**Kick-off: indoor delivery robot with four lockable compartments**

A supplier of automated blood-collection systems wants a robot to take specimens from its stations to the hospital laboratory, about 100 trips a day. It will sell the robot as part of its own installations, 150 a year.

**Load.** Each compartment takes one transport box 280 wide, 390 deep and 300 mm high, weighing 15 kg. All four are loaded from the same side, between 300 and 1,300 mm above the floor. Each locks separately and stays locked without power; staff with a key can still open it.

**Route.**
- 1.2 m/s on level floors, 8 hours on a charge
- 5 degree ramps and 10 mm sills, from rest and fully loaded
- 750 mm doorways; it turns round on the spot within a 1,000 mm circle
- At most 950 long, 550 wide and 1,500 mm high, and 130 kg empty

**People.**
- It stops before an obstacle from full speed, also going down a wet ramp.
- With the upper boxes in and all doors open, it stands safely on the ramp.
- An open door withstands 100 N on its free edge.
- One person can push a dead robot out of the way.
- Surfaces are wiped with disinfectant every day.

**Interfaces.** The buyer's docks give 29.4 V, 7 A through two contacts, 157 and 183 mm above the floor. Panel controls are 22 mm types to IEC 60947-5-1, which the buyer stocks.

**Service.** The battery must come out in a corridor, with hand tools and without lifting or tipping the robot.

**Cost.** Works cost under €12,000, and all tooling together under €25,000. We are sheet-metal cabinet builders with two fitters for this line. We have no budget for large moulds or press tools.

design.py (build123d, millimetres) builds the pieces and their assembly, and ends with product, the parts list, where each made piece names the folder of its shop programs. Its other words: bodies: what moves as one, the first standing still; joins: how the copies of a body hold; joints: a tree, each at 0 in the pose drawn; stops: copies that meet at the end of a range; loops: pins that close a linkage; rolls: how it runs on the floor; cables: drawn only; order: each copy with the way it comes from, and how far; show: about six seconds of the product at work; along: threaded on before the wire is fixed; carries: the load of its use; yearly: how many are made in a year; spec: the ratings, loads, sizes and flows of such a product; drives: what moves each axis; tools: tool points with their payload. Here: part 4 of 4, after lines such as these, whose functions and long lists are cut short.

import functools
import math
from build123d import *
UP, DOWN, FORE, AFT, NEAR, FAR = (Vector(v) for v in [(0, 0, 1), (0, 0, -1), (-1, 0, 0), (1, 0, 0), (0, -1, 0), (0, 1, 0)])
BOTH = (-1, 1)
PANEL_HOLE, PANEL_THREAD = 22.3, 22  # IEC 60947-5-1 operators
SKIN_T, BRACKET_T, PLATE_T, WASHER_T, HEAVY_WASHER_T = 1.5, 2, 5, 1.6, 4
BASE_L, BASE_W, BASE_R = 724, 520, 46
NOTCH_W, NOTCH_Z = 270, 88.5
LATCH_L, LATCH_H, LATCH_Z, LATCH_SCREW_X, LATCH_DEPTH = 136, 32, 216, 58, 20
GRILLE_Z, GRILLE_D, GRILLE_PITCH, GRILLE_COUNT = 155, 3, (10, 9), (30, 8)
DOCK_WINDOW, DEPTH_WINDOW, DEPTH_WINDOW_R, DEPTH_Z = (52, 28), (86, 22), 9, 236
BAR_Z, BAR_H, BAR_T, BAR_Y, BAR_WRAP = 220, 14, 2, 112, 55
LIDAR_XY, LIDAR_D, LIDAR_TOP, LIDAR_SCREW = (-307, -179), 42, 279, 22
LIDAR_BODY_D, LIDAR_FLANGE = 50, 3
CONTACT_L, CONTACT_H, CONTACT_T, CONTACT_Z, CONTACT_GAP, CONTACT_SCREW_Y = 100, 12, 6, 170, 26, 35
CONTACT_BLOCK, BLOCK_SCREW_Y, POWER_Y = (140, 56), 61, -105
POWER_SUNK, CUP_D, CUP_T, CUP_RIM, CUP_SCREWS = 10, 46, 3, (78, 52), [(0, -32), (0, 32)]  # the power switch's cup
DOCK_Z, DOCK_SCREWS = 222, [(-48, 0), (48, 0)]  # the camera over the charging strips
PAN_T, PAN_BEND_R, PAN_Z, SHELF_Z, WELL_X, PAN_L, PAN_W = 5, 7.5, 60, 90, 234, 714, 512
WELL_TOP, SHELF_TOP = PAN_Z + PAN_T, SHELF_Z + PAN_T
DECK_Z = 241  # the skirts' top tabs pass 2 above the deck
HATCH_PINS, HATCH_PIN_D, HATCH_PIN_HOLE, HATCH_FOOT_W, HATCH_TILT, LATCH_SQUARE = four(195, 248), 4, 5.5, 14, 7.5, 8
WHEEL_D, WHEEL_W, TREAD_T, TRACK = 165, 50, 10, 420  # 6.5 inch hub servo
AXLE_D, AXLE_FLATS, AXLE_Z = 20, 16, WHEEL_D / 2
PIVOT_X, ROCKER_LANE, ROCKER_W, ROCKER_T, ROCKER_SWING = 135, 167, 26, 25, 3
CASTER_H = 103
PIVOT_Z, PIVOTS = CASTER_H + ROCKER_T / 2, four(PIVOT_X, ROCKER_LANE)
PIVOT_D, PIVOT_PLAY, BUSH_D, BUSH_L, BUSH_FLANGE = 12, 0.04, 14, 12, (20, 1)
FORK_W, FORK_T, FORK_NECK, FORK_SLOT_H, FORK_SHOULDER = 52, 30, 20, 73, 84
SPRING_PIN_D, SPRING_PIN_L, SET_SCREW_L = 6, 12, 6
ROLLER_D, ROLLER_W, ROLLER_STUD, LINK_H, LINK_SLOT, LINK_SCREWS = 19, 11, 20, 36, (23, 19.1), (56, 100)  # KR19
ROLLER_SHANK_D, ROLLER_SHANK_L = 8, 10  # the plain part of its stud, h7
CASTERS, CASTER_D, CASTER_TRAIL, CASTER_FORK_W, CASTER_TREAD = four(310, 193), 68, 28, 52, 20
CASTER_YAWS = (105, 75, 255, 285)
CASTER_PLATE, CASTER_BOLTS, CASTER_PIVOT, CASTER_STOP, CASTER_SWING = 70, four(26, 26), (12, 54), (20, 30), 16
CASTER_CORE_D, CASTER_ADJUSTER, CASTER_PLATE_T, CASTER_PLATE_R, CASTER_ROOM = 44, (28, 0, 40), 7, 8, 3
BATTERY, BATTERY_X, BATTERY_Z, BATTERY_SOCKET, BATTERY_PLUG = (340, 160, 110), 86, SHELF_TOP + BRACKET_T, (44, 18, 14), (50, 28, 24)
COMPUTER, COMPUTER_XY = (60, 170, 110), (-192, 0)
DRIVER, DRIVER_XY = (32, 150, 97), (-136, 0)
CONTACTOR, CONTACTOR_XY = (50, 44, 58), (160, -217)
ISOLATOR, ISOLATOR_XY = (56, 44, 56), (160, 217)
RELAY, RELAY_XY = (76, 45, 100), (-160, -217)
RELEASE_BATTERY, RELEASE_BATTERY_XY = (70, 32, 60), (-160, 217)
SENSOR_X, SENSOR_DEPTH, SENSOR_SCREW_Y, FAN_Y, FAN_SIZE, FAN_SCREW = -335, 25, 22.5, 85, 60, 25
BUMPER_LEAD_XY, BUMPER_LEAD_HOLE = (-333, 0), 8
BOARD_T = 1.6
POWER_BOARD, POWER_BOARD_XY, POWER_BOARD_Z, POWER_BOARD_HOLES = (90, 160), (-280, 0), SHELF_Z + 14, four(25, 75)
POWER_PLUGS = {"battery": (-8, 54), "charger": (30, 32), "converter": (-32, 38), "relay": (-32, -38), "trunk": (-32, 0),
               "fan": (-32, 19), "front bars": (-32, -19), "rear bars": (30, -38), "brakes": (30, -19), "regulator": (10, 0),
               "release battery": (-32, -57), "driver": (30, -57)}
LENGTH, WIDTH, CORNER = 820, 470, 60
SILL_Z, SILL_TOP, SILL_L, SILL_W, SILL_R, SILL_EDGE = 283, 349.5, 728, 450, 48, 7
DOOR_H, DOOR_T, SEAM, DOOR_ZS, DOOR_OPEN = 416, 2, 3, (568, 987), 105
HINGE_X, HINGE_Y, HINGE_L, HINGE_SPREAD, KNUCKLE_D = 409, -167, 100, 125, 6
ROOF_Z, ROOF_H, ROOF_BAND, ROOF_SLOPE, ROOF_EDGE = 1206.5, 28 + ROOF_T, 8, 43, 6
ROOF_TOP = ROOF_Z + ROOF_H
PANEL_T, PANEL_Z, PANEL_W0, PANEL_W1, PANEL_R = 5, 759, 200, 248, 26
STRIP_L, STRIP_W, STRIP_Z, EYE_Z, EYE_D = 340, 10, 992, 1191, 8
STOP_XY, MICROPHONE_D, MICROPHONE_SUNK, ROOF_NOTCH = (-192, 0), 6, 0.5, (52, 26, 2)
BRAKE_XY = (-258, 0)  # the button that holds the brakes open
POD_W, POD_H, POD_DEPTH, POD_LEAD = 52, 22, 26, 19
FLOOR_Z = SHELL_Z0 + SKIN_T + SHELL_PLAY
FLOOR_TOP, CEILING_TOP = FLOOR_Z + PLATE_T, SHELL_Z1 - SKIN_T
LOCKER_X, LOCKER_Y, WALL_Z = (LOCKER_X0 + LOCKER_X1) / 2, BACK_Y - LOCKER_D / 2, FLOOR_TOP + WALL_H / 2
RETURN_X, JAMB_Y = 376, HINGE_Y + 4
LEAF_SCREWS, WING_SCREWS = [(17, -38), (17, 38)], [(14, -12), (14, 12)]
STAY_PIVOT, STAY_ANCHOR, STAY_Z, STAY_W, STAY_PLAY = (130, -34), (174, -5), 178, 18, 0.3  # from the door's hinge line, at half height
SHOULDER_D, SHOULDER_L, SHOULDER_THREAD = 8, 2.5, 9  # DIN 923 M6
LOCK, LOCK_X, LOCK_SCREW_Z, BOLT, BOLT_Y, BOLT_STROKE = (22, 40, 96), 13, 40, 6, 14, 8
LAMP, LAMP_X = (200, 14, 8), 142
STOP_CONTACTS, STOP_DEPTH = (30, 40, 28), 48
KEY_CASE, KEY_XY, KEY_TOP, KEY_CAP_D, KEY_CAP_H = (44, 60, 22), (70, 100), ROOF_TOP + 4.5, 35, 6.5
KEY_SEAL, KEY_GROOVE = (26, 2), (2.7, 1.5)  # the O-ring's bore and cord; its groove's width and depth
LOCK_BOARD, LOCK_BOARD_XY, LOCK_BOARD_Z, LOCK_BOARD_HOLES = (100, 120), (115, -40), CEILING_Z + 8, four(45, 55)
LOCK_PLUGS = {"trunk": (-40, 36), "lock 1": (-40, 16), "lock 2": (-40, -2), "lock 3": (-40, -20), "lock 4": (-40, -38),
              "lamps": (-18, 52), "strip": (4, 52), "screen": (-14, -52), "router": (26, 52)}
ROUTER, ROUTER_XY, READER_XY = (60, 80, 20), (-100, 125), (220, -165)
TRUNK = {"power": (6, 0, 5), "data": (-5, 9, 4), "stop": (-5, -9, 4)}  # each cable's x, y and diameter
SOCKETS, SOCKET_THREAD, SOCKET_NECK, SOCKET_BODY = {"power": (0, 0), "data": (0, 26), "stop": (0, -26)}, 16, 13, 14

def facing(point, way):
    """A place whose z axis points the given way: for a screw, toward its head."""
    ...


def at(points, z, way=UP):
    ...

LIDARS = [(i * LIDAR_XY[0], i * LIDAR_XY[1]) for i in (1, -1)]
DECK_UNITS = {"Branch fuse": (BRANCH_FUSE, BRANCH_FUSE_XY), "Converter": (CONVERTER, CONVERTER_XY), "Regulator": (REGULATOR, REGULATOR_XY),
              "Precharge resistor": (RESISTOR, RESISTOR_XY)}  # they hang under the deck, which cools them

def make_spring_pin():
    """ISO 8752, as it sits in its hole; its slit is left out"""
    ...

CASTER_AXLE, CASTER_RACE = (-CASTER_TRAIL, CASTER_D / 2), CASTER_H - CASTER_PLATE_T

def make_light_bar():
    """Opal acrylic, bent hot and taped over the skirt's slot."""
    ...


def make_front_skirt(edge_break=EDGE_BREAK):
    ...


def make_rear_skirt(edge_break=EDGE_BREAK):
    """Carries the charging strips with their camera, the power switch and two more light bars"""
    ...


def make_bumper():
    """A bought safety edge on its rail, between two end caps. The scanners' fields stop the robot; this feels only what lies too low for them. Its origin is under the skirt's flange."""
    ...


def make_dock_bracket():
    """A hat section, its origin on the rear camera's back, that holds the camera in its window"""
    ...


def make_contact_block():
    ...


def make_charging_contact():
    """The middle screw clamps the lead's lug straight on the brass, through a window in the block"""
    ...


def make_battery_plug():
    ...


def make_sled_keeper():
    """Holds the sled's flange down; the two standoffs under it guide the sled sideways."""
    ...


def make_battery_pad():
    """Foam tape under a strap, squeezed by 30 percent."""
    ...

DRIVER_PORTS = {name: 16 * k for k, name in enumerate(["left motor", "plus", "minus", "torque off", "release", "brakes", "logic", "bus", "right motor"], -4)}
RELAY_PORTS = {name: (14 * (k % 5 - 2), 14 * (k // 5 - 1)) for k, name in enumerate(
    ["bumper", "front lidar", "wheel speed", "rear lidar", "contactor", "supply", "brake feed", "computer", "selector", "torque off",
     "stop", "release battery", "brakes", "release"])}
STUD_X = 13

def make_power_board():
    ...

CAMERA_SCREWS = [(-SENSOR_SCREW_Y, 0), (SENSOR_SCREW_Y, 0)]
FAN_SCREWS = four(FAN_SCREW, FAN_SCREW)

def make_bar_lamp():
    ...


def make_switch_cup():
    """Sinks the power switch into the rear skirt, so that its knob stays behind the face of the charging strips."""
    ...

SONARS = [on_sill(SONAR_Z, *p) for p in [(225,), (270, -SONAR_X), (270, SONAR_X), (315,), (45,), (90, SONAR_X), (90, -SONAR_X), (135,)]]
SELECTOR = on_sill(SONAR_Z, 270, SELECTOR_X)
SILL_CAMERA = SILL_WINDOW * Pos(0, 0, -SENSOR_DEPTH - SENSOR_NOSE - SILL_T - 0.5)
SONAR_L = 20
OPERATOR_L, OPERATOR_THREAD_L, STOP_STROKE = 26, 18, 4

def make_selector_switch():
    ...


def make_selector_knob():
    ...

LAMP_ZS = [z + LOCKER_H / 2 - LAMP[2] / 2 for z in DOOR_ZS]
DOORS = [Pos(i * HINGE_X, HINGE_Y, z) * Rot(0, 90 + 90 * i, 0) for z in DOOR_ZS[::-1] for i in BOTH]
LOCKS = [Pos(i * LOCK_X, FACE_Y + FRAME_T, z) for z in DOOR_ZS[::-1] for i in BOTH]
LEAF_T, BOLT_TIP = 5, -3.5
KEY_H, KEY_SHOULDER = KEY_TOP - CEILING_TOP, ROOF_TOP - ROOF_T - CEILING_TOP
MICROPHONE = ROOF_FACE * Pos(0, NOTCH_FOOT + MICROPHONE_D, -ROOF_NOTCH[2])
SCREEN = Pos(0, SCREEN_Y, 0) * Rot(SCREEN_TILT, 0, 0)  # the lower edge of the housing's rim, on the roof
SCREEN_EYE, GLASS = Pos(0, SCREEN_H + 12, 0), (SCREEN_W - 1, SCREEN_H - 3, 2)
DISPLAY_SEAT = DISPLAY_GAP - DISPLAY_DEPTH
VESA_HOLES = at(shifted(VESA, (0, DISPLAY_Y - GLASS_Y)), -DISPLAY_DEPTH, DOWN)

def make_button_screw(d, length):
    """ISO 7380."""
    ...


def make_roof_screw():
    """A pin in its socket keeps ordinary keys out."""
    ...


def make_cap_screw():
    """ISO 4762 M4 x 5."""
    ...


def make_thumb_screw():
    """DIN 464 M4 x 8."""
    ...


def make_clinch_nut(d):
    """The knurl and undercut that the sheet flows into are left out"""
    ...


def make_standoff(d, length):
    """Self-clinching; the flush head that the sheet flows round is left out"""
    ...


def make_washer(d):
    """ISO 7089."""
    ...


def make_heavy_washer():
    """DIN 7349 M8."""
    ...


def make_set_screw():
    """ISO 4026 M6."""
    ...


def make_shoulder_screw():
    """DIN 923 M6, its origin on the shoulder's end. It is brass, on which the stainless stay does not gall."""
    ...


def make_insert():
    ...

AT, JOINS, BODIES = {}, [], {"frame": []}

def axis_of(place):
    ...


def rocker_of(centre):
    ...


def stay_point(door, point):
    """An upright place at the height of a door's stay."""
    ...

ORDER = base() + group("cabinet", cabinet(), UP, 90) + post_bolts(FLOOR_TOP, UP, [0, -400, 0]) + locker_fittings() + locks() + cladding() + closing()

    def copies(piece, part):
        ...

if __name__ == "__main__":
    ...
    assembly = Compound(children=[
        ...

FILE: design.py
        *copies("Battery pad", make_battery_pad()),  # Battery pad
        *copies("Battery plug", make_battery_plug()),  # Battery plug
        *copies("Sled keeper", make_sled_keeper()),  # Sled keeper
        *copies("Power board", make_power_board()),  # Power board
        *copies("Front skirt", make_front_skirt()),  # Front skirt
        *copies("Light bar", make_light_bar()),  # Light bar
        *copies("Bar lamp", make_bar_lamp()),  # Bar lamp
        *copies("Rear skirt", make_rear_skirt()),  # Rear skirt
        *copies("Contact block", make_contact_block()),  # Contact block
        *copies("Charging contact", make_charging_contact()),  # Charging contact
        *copies("Dock bracket", make_dock_bracket()),  # Dock bracket
        *copies("Switch cup", make_switch_cup()),  # Switch cup
        *copies("Power switch", make_selector_switch()),  # Power switch
        *copies("Power knob", make_selector_knob()),  # Power knob
        *copies("Bumper", make_bumper()),  # Bumper
        *copies("Clinch nut M3", make_clinch_nut(3)),  # Clinch nut M3
        *copies("Clinch nut M4", make_clinch_nut(4)),  # Clinch nut M4
        *copies("Hardened clinch nut M3", make_clinch_nut(3)),  # Hardened clinch nut M3
        *copies("Hardened clinch nut M4", make_clinch_nut(4)),  # Hardened clinch nut M4
        *copies("Insert M4x6", make_insert()),  # Insert M4x6
        *copies("Cap screw", make_cap_screw()),  # Cap screw
        *copies("Roof screw", make_roof_screw()),  # Roof screw
        *copies("Thumb screw", make_thumb_screw()),  # Thumb screw
        *copies("Screw M3x6", make_button_screw(3, 6)),  # Screw M3x6
        *copies("Screw M3x8", make_button_screw(3, 8)),  # Screw M3x8
        *copies("Screw M4x10", make_button_screw(4, 10)),  # Screw M4x10
        *copies("Screw M4x12", make_button_screw(4, 12)),  # Screw M4x12
        *copies("Screw M4x6", make_button_screw(4, 6)),  # Screw M4x6
        *copies("Screw M4x8", make_button_screw(4, 8)),  # Screw M4x8
        *copies("Screw M6x12", make_button_screw(6, 12)),  # Screw M6x12
        *copies("Screw M6x16", make_button_screw(6, 16)),  # Screw M6x16
        *copies("Screw M6x35", make_button_screw(6, 35)),  # Screw M6x35
        *copies("Screw M8x20", make_button_screw(8, 20)),  # Screw M8x20
        *copies("Screw M8x25", make_button_screw(8, 25)),  # Screw M8x25
        *copies("Screw M8x50", make_button_screw(8, 50)),  # Screw M8x50
        *copies("Set screw", make_set_screw()),  # Set screw
        *copies("Shoulder screw", make_shoulder_screw()),  # Shoulder screw
        *copies("Spring pin", make_spring_pin()),  # Spring pin
        *copies("Standoff M3x8", make_standoff(3, 8)),  # Standoff M3x8
        *copies("Standoff M3x14", make_standoff(3, 14)),  # Standoff M3x14
        *copies("Standoff M4x14", make_standoff(4, 14)),  # Standoff M4x14
        *copies("Standoff M4x32", make_standoff(4, 32)),  # Standoff M4x32
        *copies("Washer M6", make_washer(6)),  # Washer M6
        *copies("Washer M8", make_washer(8)),  # Washer M8
        *copies("Heavy washer", make_heavy_washer()),  # Heavy washer
    ])


# ---- Cables: all cores of a lead are drawn as one sheath, without its plugs and ties

def lead(d, colour, *corners, moving=None):
    """A cable along straight runs, with each corner rounded. With moving, its first bend rides on that body."""
    corners = [Vector(p) for p in corners]
    runs = [b - a for a, b in zip(corners, corners[1:])]
    through = [(corners[0], runs[0])]
    for corner, a, b in zip(corners[1:], runs, runs[1:]):
        back = 3.3 * d * math.tan(math.radians(a.get_angle(b) / 2))
        through += [(corner - a.normalized() * back, a), (corner + b.normalized() * back, b)]
    through.append((corners[-1], runs[-1]))
    return {"d": d, "finish": colour + " rubber",
            "through": [[moving if moving and k < 3 else "frame", list(p), list(way.normalized())] for k, (p, way) in enumerate(through)]}


def rise(xy, *zs):
    return [(*xy, z) for z in zs]


def spot(place, x=0, y=0, z=0):
    return (place * Pos(x, y, z)).position


def base_cables():
    """Leads to the skirts have plugs in line; those over the battery are tied to the deck."""
    def pc(row, y, lane):
        return rise((COMPUTER_XY[0] + 13 * row, y), lane, WELL_TOP + COMPUTER[2] + 4)

    def plug(name, lane, dx=0):
        return rise((POWER_BOARD_XY[0] + POWER_PLUGS[name][0] + dx, POWER_BOARD_XY[1] + POWER_PLUGS[name][1]), lane, POWER_BOARD_Z + BOARD_T + 2)

    def on_top(size, centre):
        return lambda dx, dy, lane: rise((centre[0] + dx, centre[1] + dy), lane, WELL_TOP + size[2] + 4)

    def hanging(size, centre):
        return lambda dx, lane: rise((centre[0] + dx, centre[1]), lane, DECK_Z - size[2] - 4)

    def driver(port, lane, dx=0):
        return on_top(DRIVER, DRIVER_XY)(dx, DRIVER_PORTS[port], lane)

    def relay(port, lane):
        return on_top(RELAY, RELAY_XY)(*RELAY_PORTS[port], lane)

    def battery(y, lane):
        start = spot(AT["Battery plug"][0], y, BATTERY_PLUG[1] / 2, BATTERY_PLUG[2] / 2)
        return [start, (start.X, y, lane)]

    def below(name, lane):
        return [*rise(TRUNK[name][:2], lane, SILL_Z + 12), *rise(SOCKETS[name], FLOOR_Z - 28, FLOOR_TOP - 3)]

    def above(name, lane):
        return [*rise(SOCKETS[name], FLOOR_TOP + SOCKET_BODY, FLOOR_TOP + 45), *rise(TRUNK[name][:2], FLOOR_TOP + 100, lane)]

    contactor, isolator, reserve = on_top(CONTACTOR, CONTACTOR_XY), on_top(ISOLATOR, ISOLATOR_XY), on_top(RELEASE_BATTERY, RELEASE_BATTERY_XY)
    fuse, converter, regulator, resistor = (hanging(*unit) for unit in DECK_UNITS.values())
    front, rear = ((x - math.copysign(LIDAR_BODY_D / 2, x), y) for x, y in LIDARS)
    low, mid, high, top = 216, 223, 230, 237  # lanes between battery and deck
    bar_x, lug_x, grille_top = BASE_L / 2 - SKIN_T - 5, BASE_L / 2 + PLATE_T - 4, GRILLE_Z + FAN_SIZE / 2
    sill, bay = Pos(0, 0, SILL_Z), LOCK_BOARD_Z + 5
    return [
        # drives
        lead(5, "red", *battery(15, mid), (222, 90, mid), (212, 150, 160), *isolator(STUD_X, 0, 160)),
        lead(5, "red", *isolator(-STUD_X, 7, 160)[::-1], (110, 208, 160), (110, 116, low), (110, -116, low), (110, -202, 160), *contactor(-STUD_X, 8, 160)),
        lead(5, "red", *contactor(STUD_X, 8, 185)[::-1], (162, -96, 200), (-105, -96, 200), (-112, -62, 200), *driver("plus", 200)),
        lead(5, "black", *battery(-15, mid), (200, -50, mid), (-100, -50, mid), *driver("minus", mid, 3)),
        *[lead(2, "red", *resistor(9 * i, 170)[::-1], *contactor(i * (STUD_X + 4), 3, 150)) for i in BOTH],
        *[lead(6, "black", (0, j * (ROCKER_LANE - ROCKER_W / 2), AXLE_Z), (0, j * 93, AXLE_Z), (-50, j * 93, 76), (-118, j * 98, 112), (-112, j * 98, 190),
               *driver(side + " motor", 190), moving=side + " drive rocker") for side, j in SIDES],
        # supply of the power board
        lead(5, "red", isolator(-STUD_X, -6, 0)[-1], fuse(-STUD_X, 0)[-1]),
        lead(3, "red", *fuse(STUD_X, 188)[::-1], (165, 104, 208), (-225, 104, 208), *plug("battery", 208, 2)),
        lead(3, "black", *driver("minus", 194, -4)[::-1], (-160, -20, 194), (-230, -20, 194), *plug("battery", 194, -2)),
        *[lead(3, colour, (lug_x, 0, z), (335, 0, z), (315, y, z), (260, y, 202), (-222, y, 202), *plug("charger", 202, dx))
          for colour, z, y, dx in [("red", CONTACT_Z + CONTACT_GAP / 2, 88, -2), ("black", CONTACT_Z - CONTACT_GAP / 2, 93, 2)]],
        lead(3, "grey", (BASE_L / 2 - POWER_SUNK - OPERATOR_L, POWER_Y, CONTACT_Z), (225, POWER_Y, CONTACT_Z), *regulator(28, CONTACT_Z)),
        lead(5, "red", *regulator(-28, 180)[::-1], (100, -190, 190), (98, -106, 208), (-225, -106, 208), *plug("regulator", 208)),
        # its branches
        lead(4, "red", *plug("converter", 186)[::-1], (-228, 106, 186), *converter(-28, 186)),
        lead(4, "red", *converter(28, 188)[::-1], (-166, 188, 197), *pc(1, 70, 197)),
        lead(3, "red", *plug("relay", 188)[::-1], (-225, -112, 188), *relay("supply", 188)),
        lead(3, "red", *plug("brakes", 198)[::-1], (-232, -100, 198), *relay("brake feed", 198)),
        lead(3, "red", *plug("driver", 204)[::-1], (-228, 20, 204), (-160, 20, 204), *driver("logic", 204)),
        lead(3, "red", *plug("release battery", 150)[::-1], (-230, -68, 150), (-230, 150, 150), *reserve(-STUD_X, 0, 150)),
        lead(3, "black", *plug("fan", 212)[::-1], *rise((SENSOR_X - 10, FAN_Y), 212, grille_top)),
        lead(4, "white", *plug("front bars", BAR_Z)[::-1], (-330, -128, BAR_Z), (-bar_x, -128, BAR_Z)),
        lead(4, "white", *plug("rear bars", top)[::-1], (-222, -80, top), (305, -80, top), (335, -128, BAR_Z), (bar_x, -128, BAR_Z)),
        *[lead(4, "white", (i * bar_x, -140, BAR_Z), (i * 340, -140, BAR_Z), (i * 326, -112, 203), (i * 326, 112, 203), (i * 340, 140, BAR_Z),
               (i * bar_x, 140, BAR_Z)) for i in BOTH],
        # stop and brake circuits
        lead(3, "yellow", *relay("contactor", 192)[::-1], *contactor(0, -12, 192)),
        lead(3, "yellow", *relay("torque off", 213)[::-1], (-112, -190, 213), (-112, -60, 213), *driver("torque off", 213)),
        lead(3, "red", *relay("brakes", 219)[::-1], (-156, -110, 219), (-150, -10, 219), *driver("brakes", 219)),
        lead(3, "orange", *reserve(STUD_X, 0, 170)[::-1], (-157, 190, 170), (-157, -100, 170), (-168, -140, 184), *relay("release battery", 184)),
        lead(3, "orange", *relay("release", 184)[::-1], (-156, -182, 184), (-156, -22, 184), *driver("release", 184)),
        lead(3, "yellow", *relay("computer", 202)[::-1], (-168, -176, 202), *pc(1, -70, 202)),
        lead(3, "yellow", *relay("wheel speed", 226)[::-1], (-104, -190, 226), (-104, -135, 226), (-104, -120, 178), (-104, 40, 178), *driver("bus", 178, 5)),
        lead(4, "yellow", (*front, 219), (-250, front[1], 219), *relay("front lidar", 219)),
        lead(4, "yellow", (*rear, 219), (236, rear[1], 219), (200, 117, 224), (-94, 117, 224), (-94, 100, 211), (-94, -185, 200), *relay("rear lidar", 200)),
        lead(3, "yellow", (*BUMPER_LEAD_XY, NOTCH_Z), (*BUMPER_LEAD_XY, 110), (-324, -8, 116), (-324, -100, 125), (-225, -140, 188), *relay("bumper", 188)),
        # data
        lead(3, "green", *battery(0, high), (200, 60, high), (-150, 60, high), *pc(-1, 70, high)),
        lead(3, "green", *pc(1, 30, 197)[::-1], *driver("bus", 197)),
        lead(3, "black", *rise((SENSOR_X - 10, -FAN_Y), grille_top, low), *pc(-1, -50, low)),
        lead(4, "blue", (*front, high), (-228, LIDAR_XY[1], high), (-228, -95, high), *pc(-1, -70, high)),  # front lidar
        lead(4, "blue", (*rear, high), (230, -LIDAR_XY[1], top), (200, 110, top), (-150, 110, top), *pc(1, 50, low)),
        lead(4, "black", (SENSOR_X, 0, DEPTH_Z), (-250, 0, DEPTH_Z), *pc(-1, 10, mid)),
        lead(4, "black", (SENSOR_X, 0, GRILLE_Z), (-320, 0, GRILLE_Z), (-320, -10, 212), *pc(-1, -10, 212)),
        lead(4, "black", (-SENSOR_X, 0, DOCK_Z), (315, 0, DOCK_Z), (280, -40, high), (-150, -40, high), *pc(1, -30, high)),  # rear dock camera
        # up through the sleeve to the sill
        lead(4, "yellow", *relay("selector", high)[::-1], (-158, -185, high), (-154, -66, high), (-40, -30, low), *rise((2, -12), low, 302), (2, -60, 302),
             spot(sill * SELECTOR, z=-90), spot(sill * SELECTOR, z=-OPERATOR_L)),
        lead(4, "black", *pc(1, -10, low)[::-1], (-120, 0, low), *rise((-12, 0), low, 325), spot(sill * SILL_CAMERA, z=-30), spot(sill * SILL_CAMERA)),
        lead(3, "grey", *pc(-1, 30, high)[::-1], (-40, 24, high), *rise((3, 12), high, 305), (3, 90, 305), (-300, 150, 335),
             spot(sill * SONARS[-1], 3, z=-36), spot(sill * SONARS[-1], 3, z=-SONAR_L)),
        *[lead(3, "grey", spot(sill * a, 3, z=-SONAR_L), spot(sill * a, 3, z=-42), spot(sill * b, -3, z=-42), spot(sill * b, -3, z=-SONAR_L))
          for a, b in zip(SONARS, SONARS[1:])],
        # to the sockets in the cabinet's floor, and from them through the divider to the roof
        lead(TRUNK["power"][2], "red", *plug("trunk", mid)[::-1], (-260, -20, mid), (-60, -20, mid), *below("power", mid)),
        lead(TRUNK["data"][2], "blue", *pc(1, 10, mid)[::-1], *below("data", mid)),
        lead(TRUNK["stop"][2], "yellow", *relay("stop", top)[::-1], (-165, -24, top), (-60, -9, mid), *below("stop", mid)),
        lead(TRUNK["power"][2], "red", *above("power", bay), (40, -4, bay), lock_plug("trunk")),
        lead(TRUNK["data"][2], "blue", *above("data", bay), (-35, ROUTER_XY[1] - 15, bay), (ROUTER_XY[0] + ROUTER[0] / 2, ROUTER_XY[1] - 15, bay)),
        lead(TRUNK["stop"][2], "yellow", *above("stop", bay - 3), (STOP_XY[0] + STOP_CONTACTS[0] / 2, 0, bay - 3)),
        # two of its cores run on to the brake button
        lead(3, "orange", (STOP_XY[0] - STOP_CONTACTS[0] / 2, 12, bay), (-222, 12, bay), (-232, 0, bay), (BRAKE_XY[0] + PANEL_THREAD / 2, 0, bay))]


def lock_plug(name, out=0):
    """A point on the line of a socket's mouth at the lock board's edge."""
    x, y = LOCK_PLUGS[name]
    way = FORE if x == LOCK_PLUGS["trunk"][0] else FAR * math.copysign(1, y)
    return Vector(LOCK_BOARD_XY[0] + x, LOCK_BOARD_XY[1] + y, LOCK_BOARD_Z + 5) + way * (3 + out)


def cabinet_cables():
    def display(x, y):
        back = spot(Pos(0, 0, ROOF_TOP) * SCREEN, x, 57 + y, DISPLAY_SEAT)
        return [(x, back.Y + 6, bay), (x, back.Y + 6, back.Z - 9), back]

    bay, over, eye = LOCK_BOARD_Z + 5, LOCK_BOARD_Z + 15, Pos(0, 0, ROOF_TOP) * SCREEN * SCREEN_EYE
    router, microphone, front = ROUTER_XY[0] + ROUTER[0] / 2, Pos(0, 0, ROOF_Z) * MICROPHONE, SKIN_T - LENGTH / 2
    lamps = [(i, z) for z in LAMP_ZS for i in BOTH]
    return [
        *[lead(3, "black", spot(lock, y=LOCK[1], z=30), (lock.position.X, y - 20, lock.position.Z + 30), *rise((0, y), lock.position.Z + 70, bay), lock_plug(f"lock {n}"))
          for n, lock in enumerate(LOCKS, 1) for y in [lock_plug(f"lock {n}").Y]],
        *[lead(2, "white", (i * (LAMP_X - LAMP[0] / 2), LOCKER_Y, z), (i * 18, LOCKER_Y, z), *rise((i * 4, 40 - 4 * k), z + 12, bay),
               lock_plug("lamps", 25 - 4 * k), lock_plug("lamps")) for k, (i, z) in enumerate(lamps)],
        lead(3, "white", (front + 8, 0, 1140), (-385, 0, 1140), *rise((-380, 18), 1175, over), (-366, 58, over), (-30, 58, over), lock_plug("strip", 35) + UP * 10,
             lock_plug("strip", 12), lock_plug("strip")),
        lead(3, "red", lock_plug("router"), lock_plug("router", 140), (router, ROUTER_XY[1] + 30, bay)),
        lead(4, "red", lock_plug("screen"), lock_plug("screen", 45), *display(6, 4)),
        lead(4, "blue", (router, ROUTER_XY[1] - 30, bay + 5), (-34, ROUTER_XY[1] - 30, bay + 5), (-34, -135, bay + 5), *display(-6, 4)),
        lead(3, "black", (front + 10, 0, EYE_Z), (-380, 0, EYE_Z), (-380, -4, bay), (-366, -70, bay), (-290, -150, bay), *display(-4, -4)),
        lead(3, "grey", (READER_XY[0] - 30, READER_XY[1], ROOF_TOP - 7), (160, READER_XY[1], ROOF_TOP - 7), (110, READER_XY[1], bay), *display(4, -4)),
        lead(1.5, "grey", spot(microphone, z=-6.5), spot(microphone, z=-11), (0, -205, bay), *display(0, -6)),
        lead(1.5, "black", spot(eye, z=-10), spot(eye, z=-POD_LEAD), spot(eye, y=-40, z=-POD_LEAD), spot(eye, y=-40, z=DISPLAY_SEAT))]


def release_cables():
    """Sheathed pull cables from the key release to each lock's lever, with slack for drawing out the lock plates."""
    z, face = CEILING_TOP + KEY_CASE[2] - 5, KEY_XY[0] - KEY_CASE[0] / 2
    return [lead(3, "grey", (face, y, z), *rise((0, y), z, lock.position.Z + 60), (lock.position.X, y - 60, lock.position.Z - 30),
                 spot(lock, y=LOCK[1] + 60, z=-10), spot(lock, y=LOCK[1], z=-10))
            for k, lock in enumerate(LOCKS) for y in [KEY_XY[1] - 12 + 8 * k]]


# ---- The product

SIDES = [("left", -1), ("right", 1)]
HUB_SERVO = "hub servo 6.5 inch 24 V 250 W, 8 N m rated and 22 peak, with a spring brake of 14 N m and 1024 line encoder"
CASTER = "sprung twin-wheel swivel caster 68 mm, 80 kg: it yields from 350 N, and by 12 mm at 500 N"
HINGE = "flush hinge 100 mm"
HARD_CLINCH = "hardened self-clinching nut M{}, type SP, for stainless sheet of 1 mm to 90 HRB"
SOLENOID_LOCK = "solenoid cabinet lock 24 V 0.75 A with ejector, door switch and lever for a pull cable"
KEY_RELEASE = "key-operated cable release, four pull cables, 10 mm stroke"
STOP = "emergency stop button 22 mm, twist release, IP65"
SELECTOR_UNIT = "selector switch 22 mm, two latching positions 90 degrees apart, 2 NC and 1 NO"
POWER_UNIT = "selector switch 22 mm, two latching positions 90 degrees apart, 1 NO"
BRAKE_UNIT = "push-button 22 mm, spring return, 1 NO, IP65"
TOUCH_PANEL = "open-frame touch panel computer 10.1 inch 24 V 10 W, VESA 75"
WHITE, STEEL, ALUMINIUM, SHEET_ALUMINIUM, STAINLESS = "white paint", "steel DC01", "aluminium 6061-T6", "aluminium 5052-H32", "stainless steel 304"
PLATE_STEEL, LATCH = "structural steel S355", "quarter-turn lever latch 136 x 32 with key, 8 mm square"


def tapped(d, places, depth, pitch=None):
    """Tapped holes that run into a piece from each place."""
    return [{"male": False, "d": d, "pitch": pitch or {3: 0.5, 4: 0.7, 6: 1, 8: 1.25}[d], "from": list(p.position), "to": list(spot(p, z=-depth))} for p in places]


def shank(d, pitch, start, end):
    return [{"male": True, "d": d, "pitch": pitch, "from": [0, 0, start], "to": [0, 0, end]}]


def bought(name, finish, grams, material="ABS", threads=None):
    return {"bought": name, "finish": finish, "grams": grams, "material": material, **({"threads": threads} if threads else {})}


OPERATOR_THREAD = shank(PANEL_THREAD, 1, 0, -OPERATOR_THREAD_L)
MADE = {
    "Chassis pan": (PLATE_STEEL, "black paint"), "Deck": (ALUMINIUM, "aluminium"), "Pillar": (ALUMINIUM, "aluminium"),
    "Waist post": (ALUMINIUM, "black anodised aluminium"), "Sill spacer": (ALUMINIUM, "aluminium"), "Trunk sleeve": ("acetal (POM)", "black plastic"),
    "Wheel carrier": (ALUMINIUM, "aluminium"), "Axle cap": (PLATE_STEEL, "zinc steel"), "Stop post": (ALUMINIUM, "aluminium"), "Wheel box": (STEEL, "zinc steel"),
    "Drive rocker": (ALUMINIUM, "aluminium"), "Idler rocker": (ALUMINIUM, "aluminium"), "Pivot fork": (ALUMINIUM, "aluminium"),
    "Link plate": (PLATE_STEEL, "zinc steel"), "Buffer": ("rubber NR", "black rubber"),
    "Front skirt": (STEEL, WHITE), "Rear skirt": (STEEL, WHITE), "Hatch": (STEEL, WHITE), "Hatch foot": (STEEL, WHITE), "Latch cam": (STAINLESS, "stainless steel"),
    "Light bar": ("acrylic", "#cfeaff plastic"), "Base cover": ("ABS", "white plastic"), "Contact block": ("acetal (POM)", "black plastic"),
    "Switch cup": ("acetal (POM)", "black plastic"),
    "Charging contact": ("brass C260", "nickel"), "Sled rail": (STEEL, "zinc steel"), "Battery sled": (STEEL, "zinc steel"),
    "Battery strap": (STEEL, "zinc steel"), "Sled keeper": (STEEL, "zinc steel"), "Dock bracket": (SHEET_ALUMINIUM, "aluminium"),
    "Sensor bracket": (SHEET_ALUMINIUM, "black anodised aluminium"), "Power board": ("FR4", "green plastic"), "Lock board": ("FR4", "green plastic"),
    "Sill": ("ABS", "white plastic"), "Camera bracket": (SHEET_ALUMINIUM, "aluminium"), "Camera bezel": ("acrylic", "black plastic"),
    "Cabinet floor": (ALUMINIUM, "aluminium"), "Stop beam": (SHEET_ALUMINIUM, "aluminium"), "Lock plate": (STAINLESS, "stainless steel"),
    "Ceiling": (SHEET_ALUMINIUM, "aluminium"), "End wall": (STAINLESS, "stainless steel"), "Divider wall": (STAINLESS, "stainless steel"),
    "Locker tray": (STAINLESS, "stainless steel"), "Back wall": (STAINLESS, "stainless steel"), "Face frame": (STAINLESS, "stainless steel"),
    "Service tray": (STAINLESS, "stainless steel"), "Service cover": (STAINLESS, "stainless steel"),
    "Front shell": (SHEET_ALUMINIUM, WHITE), "Rear shell": (SHEET_ALUMINIUM, WHITE), "Door skin": (SHEET_ALUMINIUM, WHITE),
    "Door pan": (SHEET_ALUMINIUM, "anodised aluminium"), "Door strip": (ALUMINIUM, "aluminium"), "Jamb strip": (ALUMINIUM, "aluminium"),
    "Stay bar": (STAINLESS, "stainless steel"), "Stay bracket": (STAINLESS, "stainless steel"), "Stay anchor": (STAINLESS, "stainless steel"),
    "Stay backing": (ALUMINIUM, "aluminium"), "Lower band": (ALUMINIUM, WHITE), "Upper band": (ALUMINIUM, WHITE),
    "Display gasket": ("foam", "black foam"), "Housing gasket": ("foam", "black foam"),
    "Striker": (STAINLESS, "stainless steel"), "Roof": ("ABS", "white plastic"),
    "Front panel": ("acrylic", "black plastic"), "Roof panel": ("acrylic", "black plastic"),
    "Strip diffuser": ("acrylic", "#b9c2ff plastic"), "Screen housing": ("PA12", WHITE), "Camera pod": ("resin", WHITE)}
BOUGHT = {
    "Motor stator": bought(HUB_SERVO, "steel", 1500, "steel"), "Motor brake": bought(HUB_SERVO, "blackened steel", 250, "steel"),
    "Motor encoder": bought(HUB_SERVO, "green plastic", 30), "Motor bearing": bought(HUB_SERVO, "steel", 37, "steel"),

    "Motor hub": bought(HUB_SERVO, "grey paint", 950, "aluminium"), "Motor magnets": bought(HUB_SERVO, "nickel", 300, "steel"),
    "Tyre": bought(HUB_SERVO, "#9a6a3c rubber", 290, "polyurethane"),
    "Caster plate": bought(CASTER, "black paint", 250, "steel", tapped(6, at(CASTER_BOLTS, CASTER_H), CASTER_PLATE_T)), "Caster fork": bought(CASTER, "black paint", 300, "steel"),
    "Caster pin": bought(CASTER, "zinc steel", 6, "steel"), "Caster axle": bought(CASTER, "zinc steel", 40, "steel"),
    "Caster wheel": bought(CASTER, "#2a2c30 rubber", 50, "polyurethane"), "Caster core": bought(CASTER, "aluminium", 70, "aluminium"),
    "Caster arm": bought(CASTER, "black paint", 130, "steel"), "Caster adjuster": bought(CASTER, "zinc steel", 4, "steel"),
    "Pivot pin": bought(f"linear shaft {PIVOT_D} f7 x {FORK_W}, hardened and ground", "steel", 46, "bearing steel 100Cr6"),
    "Pivot bush": bought("flanged plain bush 12 x 14 x 12, self-lubricating polymer, ISO 3547", "dark grey plastic", 1, "PA6-GF30"),
    "Link roller": bought("stud-type track roller KR19, sealed", "steel", 29, "bearing steel 100Cr6", shank(8, 1.25, -ROLLER_SHANK_L, -ROLLER_STUD)),
    "Spring pin": bought("spring pin ISO 8752 6 x 12", "blackened steel", 1.6, "spring steel"), "Set screw": {"bought": f"ISO4026 M6x{SET_SCREW_L}"},
    "Hatch latch": bought(LATCH, "stainless steel", 110, "zinc", tapped(4, at([(i * LATCH_SCREW_X, 0) for i in BOTH], 0, DOWN), 5)),
    "Latch lever": bought(LATCH, "stainless steel", 60, "zinc", tapped(6, at([(0, 0)], 0.2 - LATCH_DEPTH - BRACKET_T, DOWN), 11.8)),
    "Bumper": bought("safety edge 244 mm on its rail, 2 wire with 8k2 end resistor", "black plastic", 160, "aluminium"),
    "Battery": bought("LiFePO4 battery 25.6 V 40 Ah with 40 A fuse, thermistor, and protection board with gauge and CAN", "#1f63c6 plastic", 9000),
    "Battery plug": bought("keyed battery plug, 2 poles of 50 A and 4 signal pins", "grey plastic", 60),
    "Release battery": bought("LiFePO4 battery 25.6 V 0.6 Ah with fuse, thermistor, protection board, 24 V charger and bypass diode", "#1f63c6 plastic", 210),
    "Battery pad": bought("foam tape 30 x 4", "dark grey foam", 2, "foam"),
    "Battery stop": bought("weld pin ISO 13918 UT 6 x 12", "zinc steel", 2.8, "mild steel S235"),
    "Hatch pin": bought("pin ISO 2338 4 x 10", "steel", 1, "mild steel S235"),
    "Branch fuse": bought("blade fuse 10 A 58 V in a holder with two studs", "black plastic", 40),
    "Isolator": bought("battery isolator switch 100 A", "red plastic", 180),
    "Contactor": bought("DC contactor 50 A with mirror contact, coil 24 V 2 W", "black plastic", 220),
    "Precharge resistor": bought("aluminium-housed resistor 100 ohm 10 W", "brass", 15, "aluminium"),
    "Safety relay": bought("configurable safety relay 24 V 3 W: two-channel stop loop, two scanner inputs, 8k2 edge with muting, speed and direction monitor, "
                           "watchdog, contactor monitor, four 3 A contacts", "yellow plastic", 320),
    "Regulator": bought("buck-boost regulator 18 to 36 V in, 24 V 10 A out, with remote on-off", "aluminium", 300, "aluminium"),
    "Converter": bought("DC-DC converter 24 V to 12 V 10 A", "aluminium", 280, "aluminium"),
    "Computer": bought("fanless navigation computer 12 V 25 W with inertial unit and amplifier", "dark grey paint", 1200, "aluminium"),
    "Motor driver": bought("two-channel servo driver 24 V, 15 A rated and 30 A peak, CAN, safe torque off, encoder outputs, own inputs for logic, brakes and release", "black anodised aluminium", 430, "aluminium"),
    "Depth camera": bought("depth camera 90 x 25 x 25, USB 5 V 2 W", "black plastic", 75, "aluminium", tapped(3, at(CAMERA_SCREWS, 0, DOWN), 6)),
    "Dock camera": bought("infrared docking camera, USB 5 V 1 W", "black plastic", 45, threads=tapped(3, at(CAMERA_SCREWS, 0, DOWN), 6)),
    "Fan": bought("fan 60 x 20, 24 V 2 W", "black plastic", 50, threads=tapped(3, at(FAN_SCREWS, 0, DOWN), 20)),
    "Speaker": bought("speaker 60 mm 4 ohm 5 W", "black plastic", 90, threads=tapped(3, at(FAN_SCREWS, 0, DOWN), 20)),
    "Lidar": bought("2D lidar 12 m, 24 V 3 W, USB, with switchable protective fields on two tested outputs", "black plastic", 120),
    "Bar lamp": bought("LED module 24 V 0.5 W", "white plastic", 5), "Strip lamp": bought("LED bar 346 mm blue 24 V 2 W", "#5060ff plastic", 50, "aluminium"),
    "Locker lamp": bought("LED bar 200 mm 24 V 1.5 W", "white plastic", 30, "aluminium"), "Power switch": bought(POWER_UNIT, "black plastic", 25, threads=OPERATOR_THREAD),
    "Power knob": bought(POWER_UNIT, "black plastic", 10),
    "Sonar": bought("ultrasonic sensor 24 mm, RS485, 5 V 0.1 W", "#dcdcdc plastic", 12),
    "Stop switch": bought(STOP, "#d8d8d8 plastic", 30, threads=OPERATOR_THREAD), "Stop button": bought(STOP, "#b01820 plastic", 15),
    "Selector switch": bought(SELECTOR_UNIT, "black plastic", 25, threads=OPERATOR_THREAD), "Selector knob": bought(SELECTOR_UNIT, "black plastic", 10),
    "Panel nut": bought("panel nut M22 x 1", "nickel", 8, "brass", tapped(PANEL_THREAD, at([(0, 0)], 4), 4, 1)),
    "Stop contacts": bought("clip-on contact block for a 22 mm stop, 2 NC", "black plastic", 30),
    "Brake switch": bought(BRAKE_UNIT, "black plastic", 25, threads=OPERATOR_THREAD), "Brake button": bought(BRAKE_UNIT, "yellow plastic", 8),
    "Trunk socket": bought("M12 panel socket with lead: power 12 A, Ethernet or 8 poles", "nickel", 25, "brass", shank(SOCKET_THREAD, 1.5, 0, -SOCKET_NECK)),
    "Socket nut": bought("panel nut M16 x 1.5", "nickel", 4, "brass", tapped(SOCKET_THREAD, at([(0, 0)], 4), 4, 1.5)),
    "Key release": bought(KEY_RELEASE, "zinc steel", 160, "zinc", shank(PANEL_THREAD, 1, KEY_SHOULDER, KEY_H)), "Key barrel": bought(KEY_RELEASE, "nickel", 25, "brass"),
    "Key cap": bought("knurled sealing cap M22 x 1 with O-ring groove, IP65", "white plastic", 5, "PA6", tapped(PANEL_THREAD, at([(0, 0)], 0, DOWN), KEY_TOP - ROOF_TOP + 0.5, 1)),
    "Key seal": {"bought": "ORING {}x{}".format(*KEY_SEAL)},
    "Door gasket": bought("self-adhesive silicone lip seal 6 x 5.5, 50 Shore A", "dark grey rubber", 16, "silicone"),
    "Shoulder screw": bought("shoulder screw DIN 923 M6 x 2.5, brass", "nickel", 6, "brass", shank(6, 1, 0, -SHOULDER_THREAD)),
    "Cap screw": {"bought": "ISO4762 M4x5"}, "Heavy washer": bought("heavy washer DIN 7349 M8", "zinc steel", 9, "steel"),
    "Hardened clinch nut M3": bought(HARD_CLINCH.format(3), "stainless steel", 0.3, "stainless steel A286", tapped(3, at([(0, 0)], 1.5), 2.4)),
    "Hardened clinch nut M4": bought(HARD_CLINCH.format(4), "stainless steel", 0.6, "stainless steel A286", tapped(4, at([(0, 0)], 2), 2.9)),
    "Roof screw": bought("security button screw M4 x 10, hexagon socket with pin", "stainless steel", 1.3, STAINLESS, shank(4, 0.7, 0, -10)),
    "Thumb screw": bought("knurled screw DIN 464 M4 x 8", "zinc steel", 8, "steel", shank(4, 0.7, 0, -8)),
    "Hinge leaf": bought(HINGE, "blackened steel", 70, "steel", tapped(4, [facing((x, JAMB_Y - HINGE_Y, z), FAR) for x, z in LEAF_SCREWS], LEAF_T)),
    "Hinge wing": bought(HINGE, "blackened steel", 28, "steel"),
    "Lock case": bought(SOLENOID_LOCK, "zinc steel", 170, "steel", tapped(3, [facing((0, 0, k * LOCK_SCREW_Z), NEAR) for k in BOTH], 7)),
    "Lock bolt": bought(SOLENOID_LOCK, "steel", 8, "steel"),
    "Display": bought(TOUCH_PANEL, "black plastic", 520, threads=tapped(4, VESA_HOLES, 8)), "Display glass": bought(TOUCH_PANEL, "#5f74a6 plastic", 70),
    "Eye camera": bought("camera module 16 x 16, USB 5 V 0.5 W", "black plastic", 6), "Screen camera": bought("camera module 8 mm, USB 5 V 0.5 W", "black plastic", 2),
    "Microphone": bought("electret microphone 6 mm", "dark grey plastic", 1), "Card reader": bought("NFC card reader, USB 5 V 0.5 W", "black plastic", 25),
    "Wall grommet": bought("grommet for a 5 mm hole and 2 mm cable", "black rubber", 0.1, "rubber EPDM"),
    "Pan grommet": bought("grommet for an 8 mm hole and 3 mm cable", "black rubber", 0.5, "rubber EPDM"),
    "Router": bought("Wi-Fi and 4G router 24 V 3 W with inner antennas", "dark grey plastic", 130),
    **{name: {"bought": f"{standard} {name.split()[-1]}"} for kind, standard in [("Screw", "ISO7380"), ("Insert", "INSERT"), ("Washer", "ISO7089"),
                                                                                  ("Clinch nut", "CLINCH"), ("Standoff", "STANDOFF")]
       for name in AT if name.startswith(kind + " M")}}


def joint(name, kind, on, point, axis, **more):
    return {"name": name, "type": kind, "on": on, "moves": name, "at": list(point), "axis": list(axis), **more}


def trailing(heading):
    return {f"caster {n} swivel": heading - yaw for n, yaw in enumerate(CASTER_YAWS, 1)}


def casters_rolled(distance):
    return {f"caster {n} wheel": -math.degrees(2 * distance / CASTER_D) for n in range(1, len(CASTERS) + 1)}


DOOR_NUMBERS, RUN = range(1, len(DOORS) + 1), 600
LOCKER_FLOORS = [("Service cover", 1), ("Service cover", 2), ("Locker tray", 2), ("Locker tray", 5)]
UNLOCKED = {f"bolt {n}": BOLT_STROKE for n in DOOR_NUMBERS}

product = {
    "name": "Four-locker hospital delivery robot",
    "yearly": 150,
    "pieces": {**{name: {"folder": name.lower().replace(" ", "_"), "material": material, "finish": finish} for name, (material, finish) in MADE.items()}, **BOUGHT},
    "bodies": {**BODIES, "frame": ["Chassis pan-1"]},
    "joins": JOINS,
    "joints": [
        # The floor sets the rockers: they swing only where it is uneven.
        *[joint(rocker_of(p), "hinge", "frame", (*p, PIVOT_Z), FAR, range=[-ROCKER_SWING, ROCKER_SWING], holds_by="load") for p in PIVOTS],
        *[joint(side + " wheel", "hinge", side + " drive rocker", (0, j * TRACK / 2, AXLE_Z), NEAR) for side, j in SIDES],
        *[joint(f"caster {n} swivel", "hinge", rocker_of(p), (*p, CASTER_RACE), UP) for n, p in enumerate(CASTERS, 1)],
        *[joint(f"caster {n} arm", "hinge", f"caster {n} swivel", pin.position, axis_of(pin), range=[0, CASTER_SWING],
                holds_by=[f"Caster fork-{n}", f"Caster arm-{n}"]) for n, pin in enumerate(AT["Caster pin"][::2], 1)],
        *[joint(f"caster {n} wheel", "hinge", f"caster {n} arm", axle.position, axis_of(axle)) for n, axle in enumerate(AT["Caster axle"], 1)],
        *[joint(f"bolt {n}", "slide", "frame", spot(lock, y=BOLT_Y), UP, range=[0, BOLT_STROKE]) for n, lock in enumerate(LOCKS, 1)],
        *[joint(f"door {n}", "hinge", "frame", place.position, -Vector(axis_of(place)), range=[0, DOOR_OPEN], after={f"bolt {n}": BOLT_STROKE},
                holds_by=[f"Lock bolt-{n}", f"Striker-{n}"]) for n, place in enumerate(DOORS, 1)],
        *[joint(f"stay {n}", "hinge", f"door {n}", bar.position, UP) for n, bar in enumerate(AT["Stay bar"], 1)],
        *[joint(side + " hatch", "hinge", "frame", (0, j * PAN_W / 2, WELL_TOP), FORE * j, range=[0, HATCH_TILT], after={side + " latch": 90},
                holds_by=[f"Latch cam-{n}", "Deck-1"]) for n, (side, j) in enumerate(SIDES, 1)],
        *[joint(side + " latch", "hinge", side + " hatch", (0, j * BASE_W / 2, LATCH_Z), FAR * j, range=[0, 90], holds_by=[f"Hatch latch-{n}", f"Latch lever-{n}"])
          for n, (side, j) in enumerate(SIDES, 1)],
        joint("stop button", "slide", "frame", (*STOP_XY, ROOF_TOP), DOWN, range=[0, STOP_STROKE], holds_by=["Stop switch-1", "Stop button-1"]),
        joint("key barrel", "hinge", "frame", (*KEY_XY, KEY_TOP), UP, range=[0, 90], holds_by=["Key release-1", "Key barrel-1"]),
        joint("selector knob", "hinge", "frame", spot(Pos(0, 0, SILL_Z) * SELECTOR), axis_of(SELECTOR), range=[0, 90], holds_by=["Selector switch-1", "Selector knob-1"]),
        joint("brake button", "slide", "frame", (*BRAKE_XY, ROOF_TOP), DOWN, range=[0, STOP_STROKE], holds_by=["Brake switch-1", "Brake button-1"]),
        joint("power knob", "hinge", "frame", (BASE_L / 2 - POWER_SUNK, POWER_Y, CONTACT_Z), AFT, range=[0, 90], holds_by=["Power switch-1", "Power knob-1"])],
    "loops": [*[{"between": [side + " idler rocker", side + " drive rocker"], "type": "slot", "at": list(spot(roller, z=ROLLER_W / 2)), "axis": list(FAR), "along": list(AFT)}
                for (side, _), roller in zip(SIDES, AT["Link roller"])],
              *[{"between": [f"stay {n}", "frame"], "type": "slot", "at": list(stay_point(place, STAY_ANCHOR).position), "axis": list(UP), "along": list(Plane(bar).x_dir)}
                for n, (place, bar) in enumerate(zip(DOORS, AT["Stay bar"]), 1)]],
    "stops": [*[{"joint": f"door {n}", "at": DOOR_OPEN, "between": [f"Stay bar-{n}", f"Shoulder screw-{2 * n}"]} for n in DOOR_NUMBERS],
              *[{"joint": side + " drive rocker", "at": k * ROCKER_SWING, "between": [f"Drive rocker-{n}", f"Buffer-{2 * n - (k < 0)}"]}
                for n, (side, _) in enumerate(SIDES, 1) for k in BOTH]],
    "drives": [*[{"joint": side + " wheel", "by": [f"Motor stator-{n}", f"Motor hub-{n}"], "rated": 8, "peak": 22, "speed": 835, "brake": True}
                 for n, (side, _) in enumerate(SIDES, 1)],
               *[{"joint": f"bolt {n}", "by": [f"Lock case-{n}", f"Lock bolt-{n}"], "rated": 10, "peak": 20, "speed": 80} for n in DOOR_NUMBERS]],
    "tools": [{"on": f"{piece}-{n}", "at": list(AT[piece][n - 1].position), "payload_kg": 15} for piece, n in LOCKER_FLOORS],
    "carries": [{"on": [f"{piece}-{n}"], "newtons": 150} for piece, n in LOCKER_FLOORS],
    "rolls": {"along": list(FORE), "wheels": [[side + " wheel", f"Tyre-{n}"] for n, (side, _) in enumerate(SIDES, 1)]},
    # Rails and what they feed:
    # - Battery 25.6 V with its 40 A fuse, plug, isolator. 6 mm2 wire to the contactor and the driver: 2 x 10 A rated, 40 A for a few seconds.
    #   The resistor across the contactor charges the driver's capacitors first. Each motor's lead carries its phases, Hall sensors, encoder and brake.
    #   The battery's gauge tells the computer its charge, temperature and current over CAN, and so also that the dock has made contact.
    # - Isolator, 10 A fuse, power board, regulator; the rear switch turns the regulator on. The dock feeds the battery 29.4 V, 7 A through a fuse and two diodes.
    # - Regulator 24 V, 6 A at most, each branch fused: converter, safety relay, brake feed, driver's logic, release battery, fan, light bars and trunk.
    # - The safety relay opens on the stop button (2 NC), the selector (2 NC, in the same loop), either lidar's protective field, the bumper, or a silent computer.
    #   It then drops the contactor, switches the driver's torque off and cuts the brake feed, so the spring brakes close. It resets only if the contactor's
    #   mirror contact has closed. It feeds the lidars, and picks their fields by the wheels' speed and direction, which the driver's encoder outputs give it.
    #   At 1.2 m/s the field reaches 1.5 m ahead of the cabinet, so that the loaded robot stops within it also going down a wet ramp of 5 degrees.
    #   The bumper and the front field are muted while both wheels run backward under 0.1 m/s, so that the robot backs off what it has met.
    # - Brake release, 0.8 A: from the 24 V rail, or for 45 minutes from the release battery, through the selector's NO and the roof's brake button in series to the driver's release input,
    #   and by diodes straight to both brake coils. They open only while the brake button is held. The knob stays where it is turned, and both work with the stop button pressed, so one person can stand
    #   and push a dead or stopped robot. The drive is off meanwhile; turning the knob back brakes it.
    # - Converter 12 V, 10 A: the computer. Its USB ports, 5 V, 4 A in all: the lidars' data, depth and dock cameras, sonar chain; its amplifier: the speaker; CAN: the driver.
    #   The front dock camera finds the dock; the rear one guides the strips onto it.
    # - Trunk 24 V, 5 A: the lock board, which switches four locks (0.75 A each), locker lamps and strip, and feeds router and screen.
    # - On both boards each pin-out has its own plug. Power board: battery XT30, dock Mini-Fit, regulator VH 3, fused branches VH 2 and XH 2.
    #   Lock board: trunk Micro-Fit, screen XH 5, locks XH 4, router XH 3, lamps XH 2.
    # - The screen's computer: RS485 to the lock board; USB to both small cameras, card reader and microphone; Ethernet through the router to the base.
    "cables": base_cables() + cabinet_cables() + release_cables(),
    "order": ORDER,
    "show": [{"light": True, "seconds": 0.3},
             {"move": trailing(180), "seconds": 0.4},
             {"move": {"roll": RUN, **casters_rolled(RUN)}, "seconds": 1.4},
             {"move": UNLOCKED, "seconds": 0.2},
             {"move": {"door 1": DOOR_OPEN, "door 4": DOOR_OPEN}, "seconds": 0.8},
             {"move": {"door 2": DOOR_OPEN, "door 3": DOOR_OPEN}, "seconds": 0.8},
             {"move": {f"door {n}": 0 for n in DOOR_NUMBERS}, "seconds": 0.9},
             {"move": {**{bolt: 0 for bolt in UNLOCKED}, **trailing(0)}, "seconds": 0.4},
             {"move": {"roll": 0, **casters_rolled(2 * RUN)}, "seconds": 1.2}],
    "spec": {"grams": 121000, "size": [LENGTH + PANEL_T, BASE_W + 18, None], "volts": 25.6, "run_hours": 8},
}
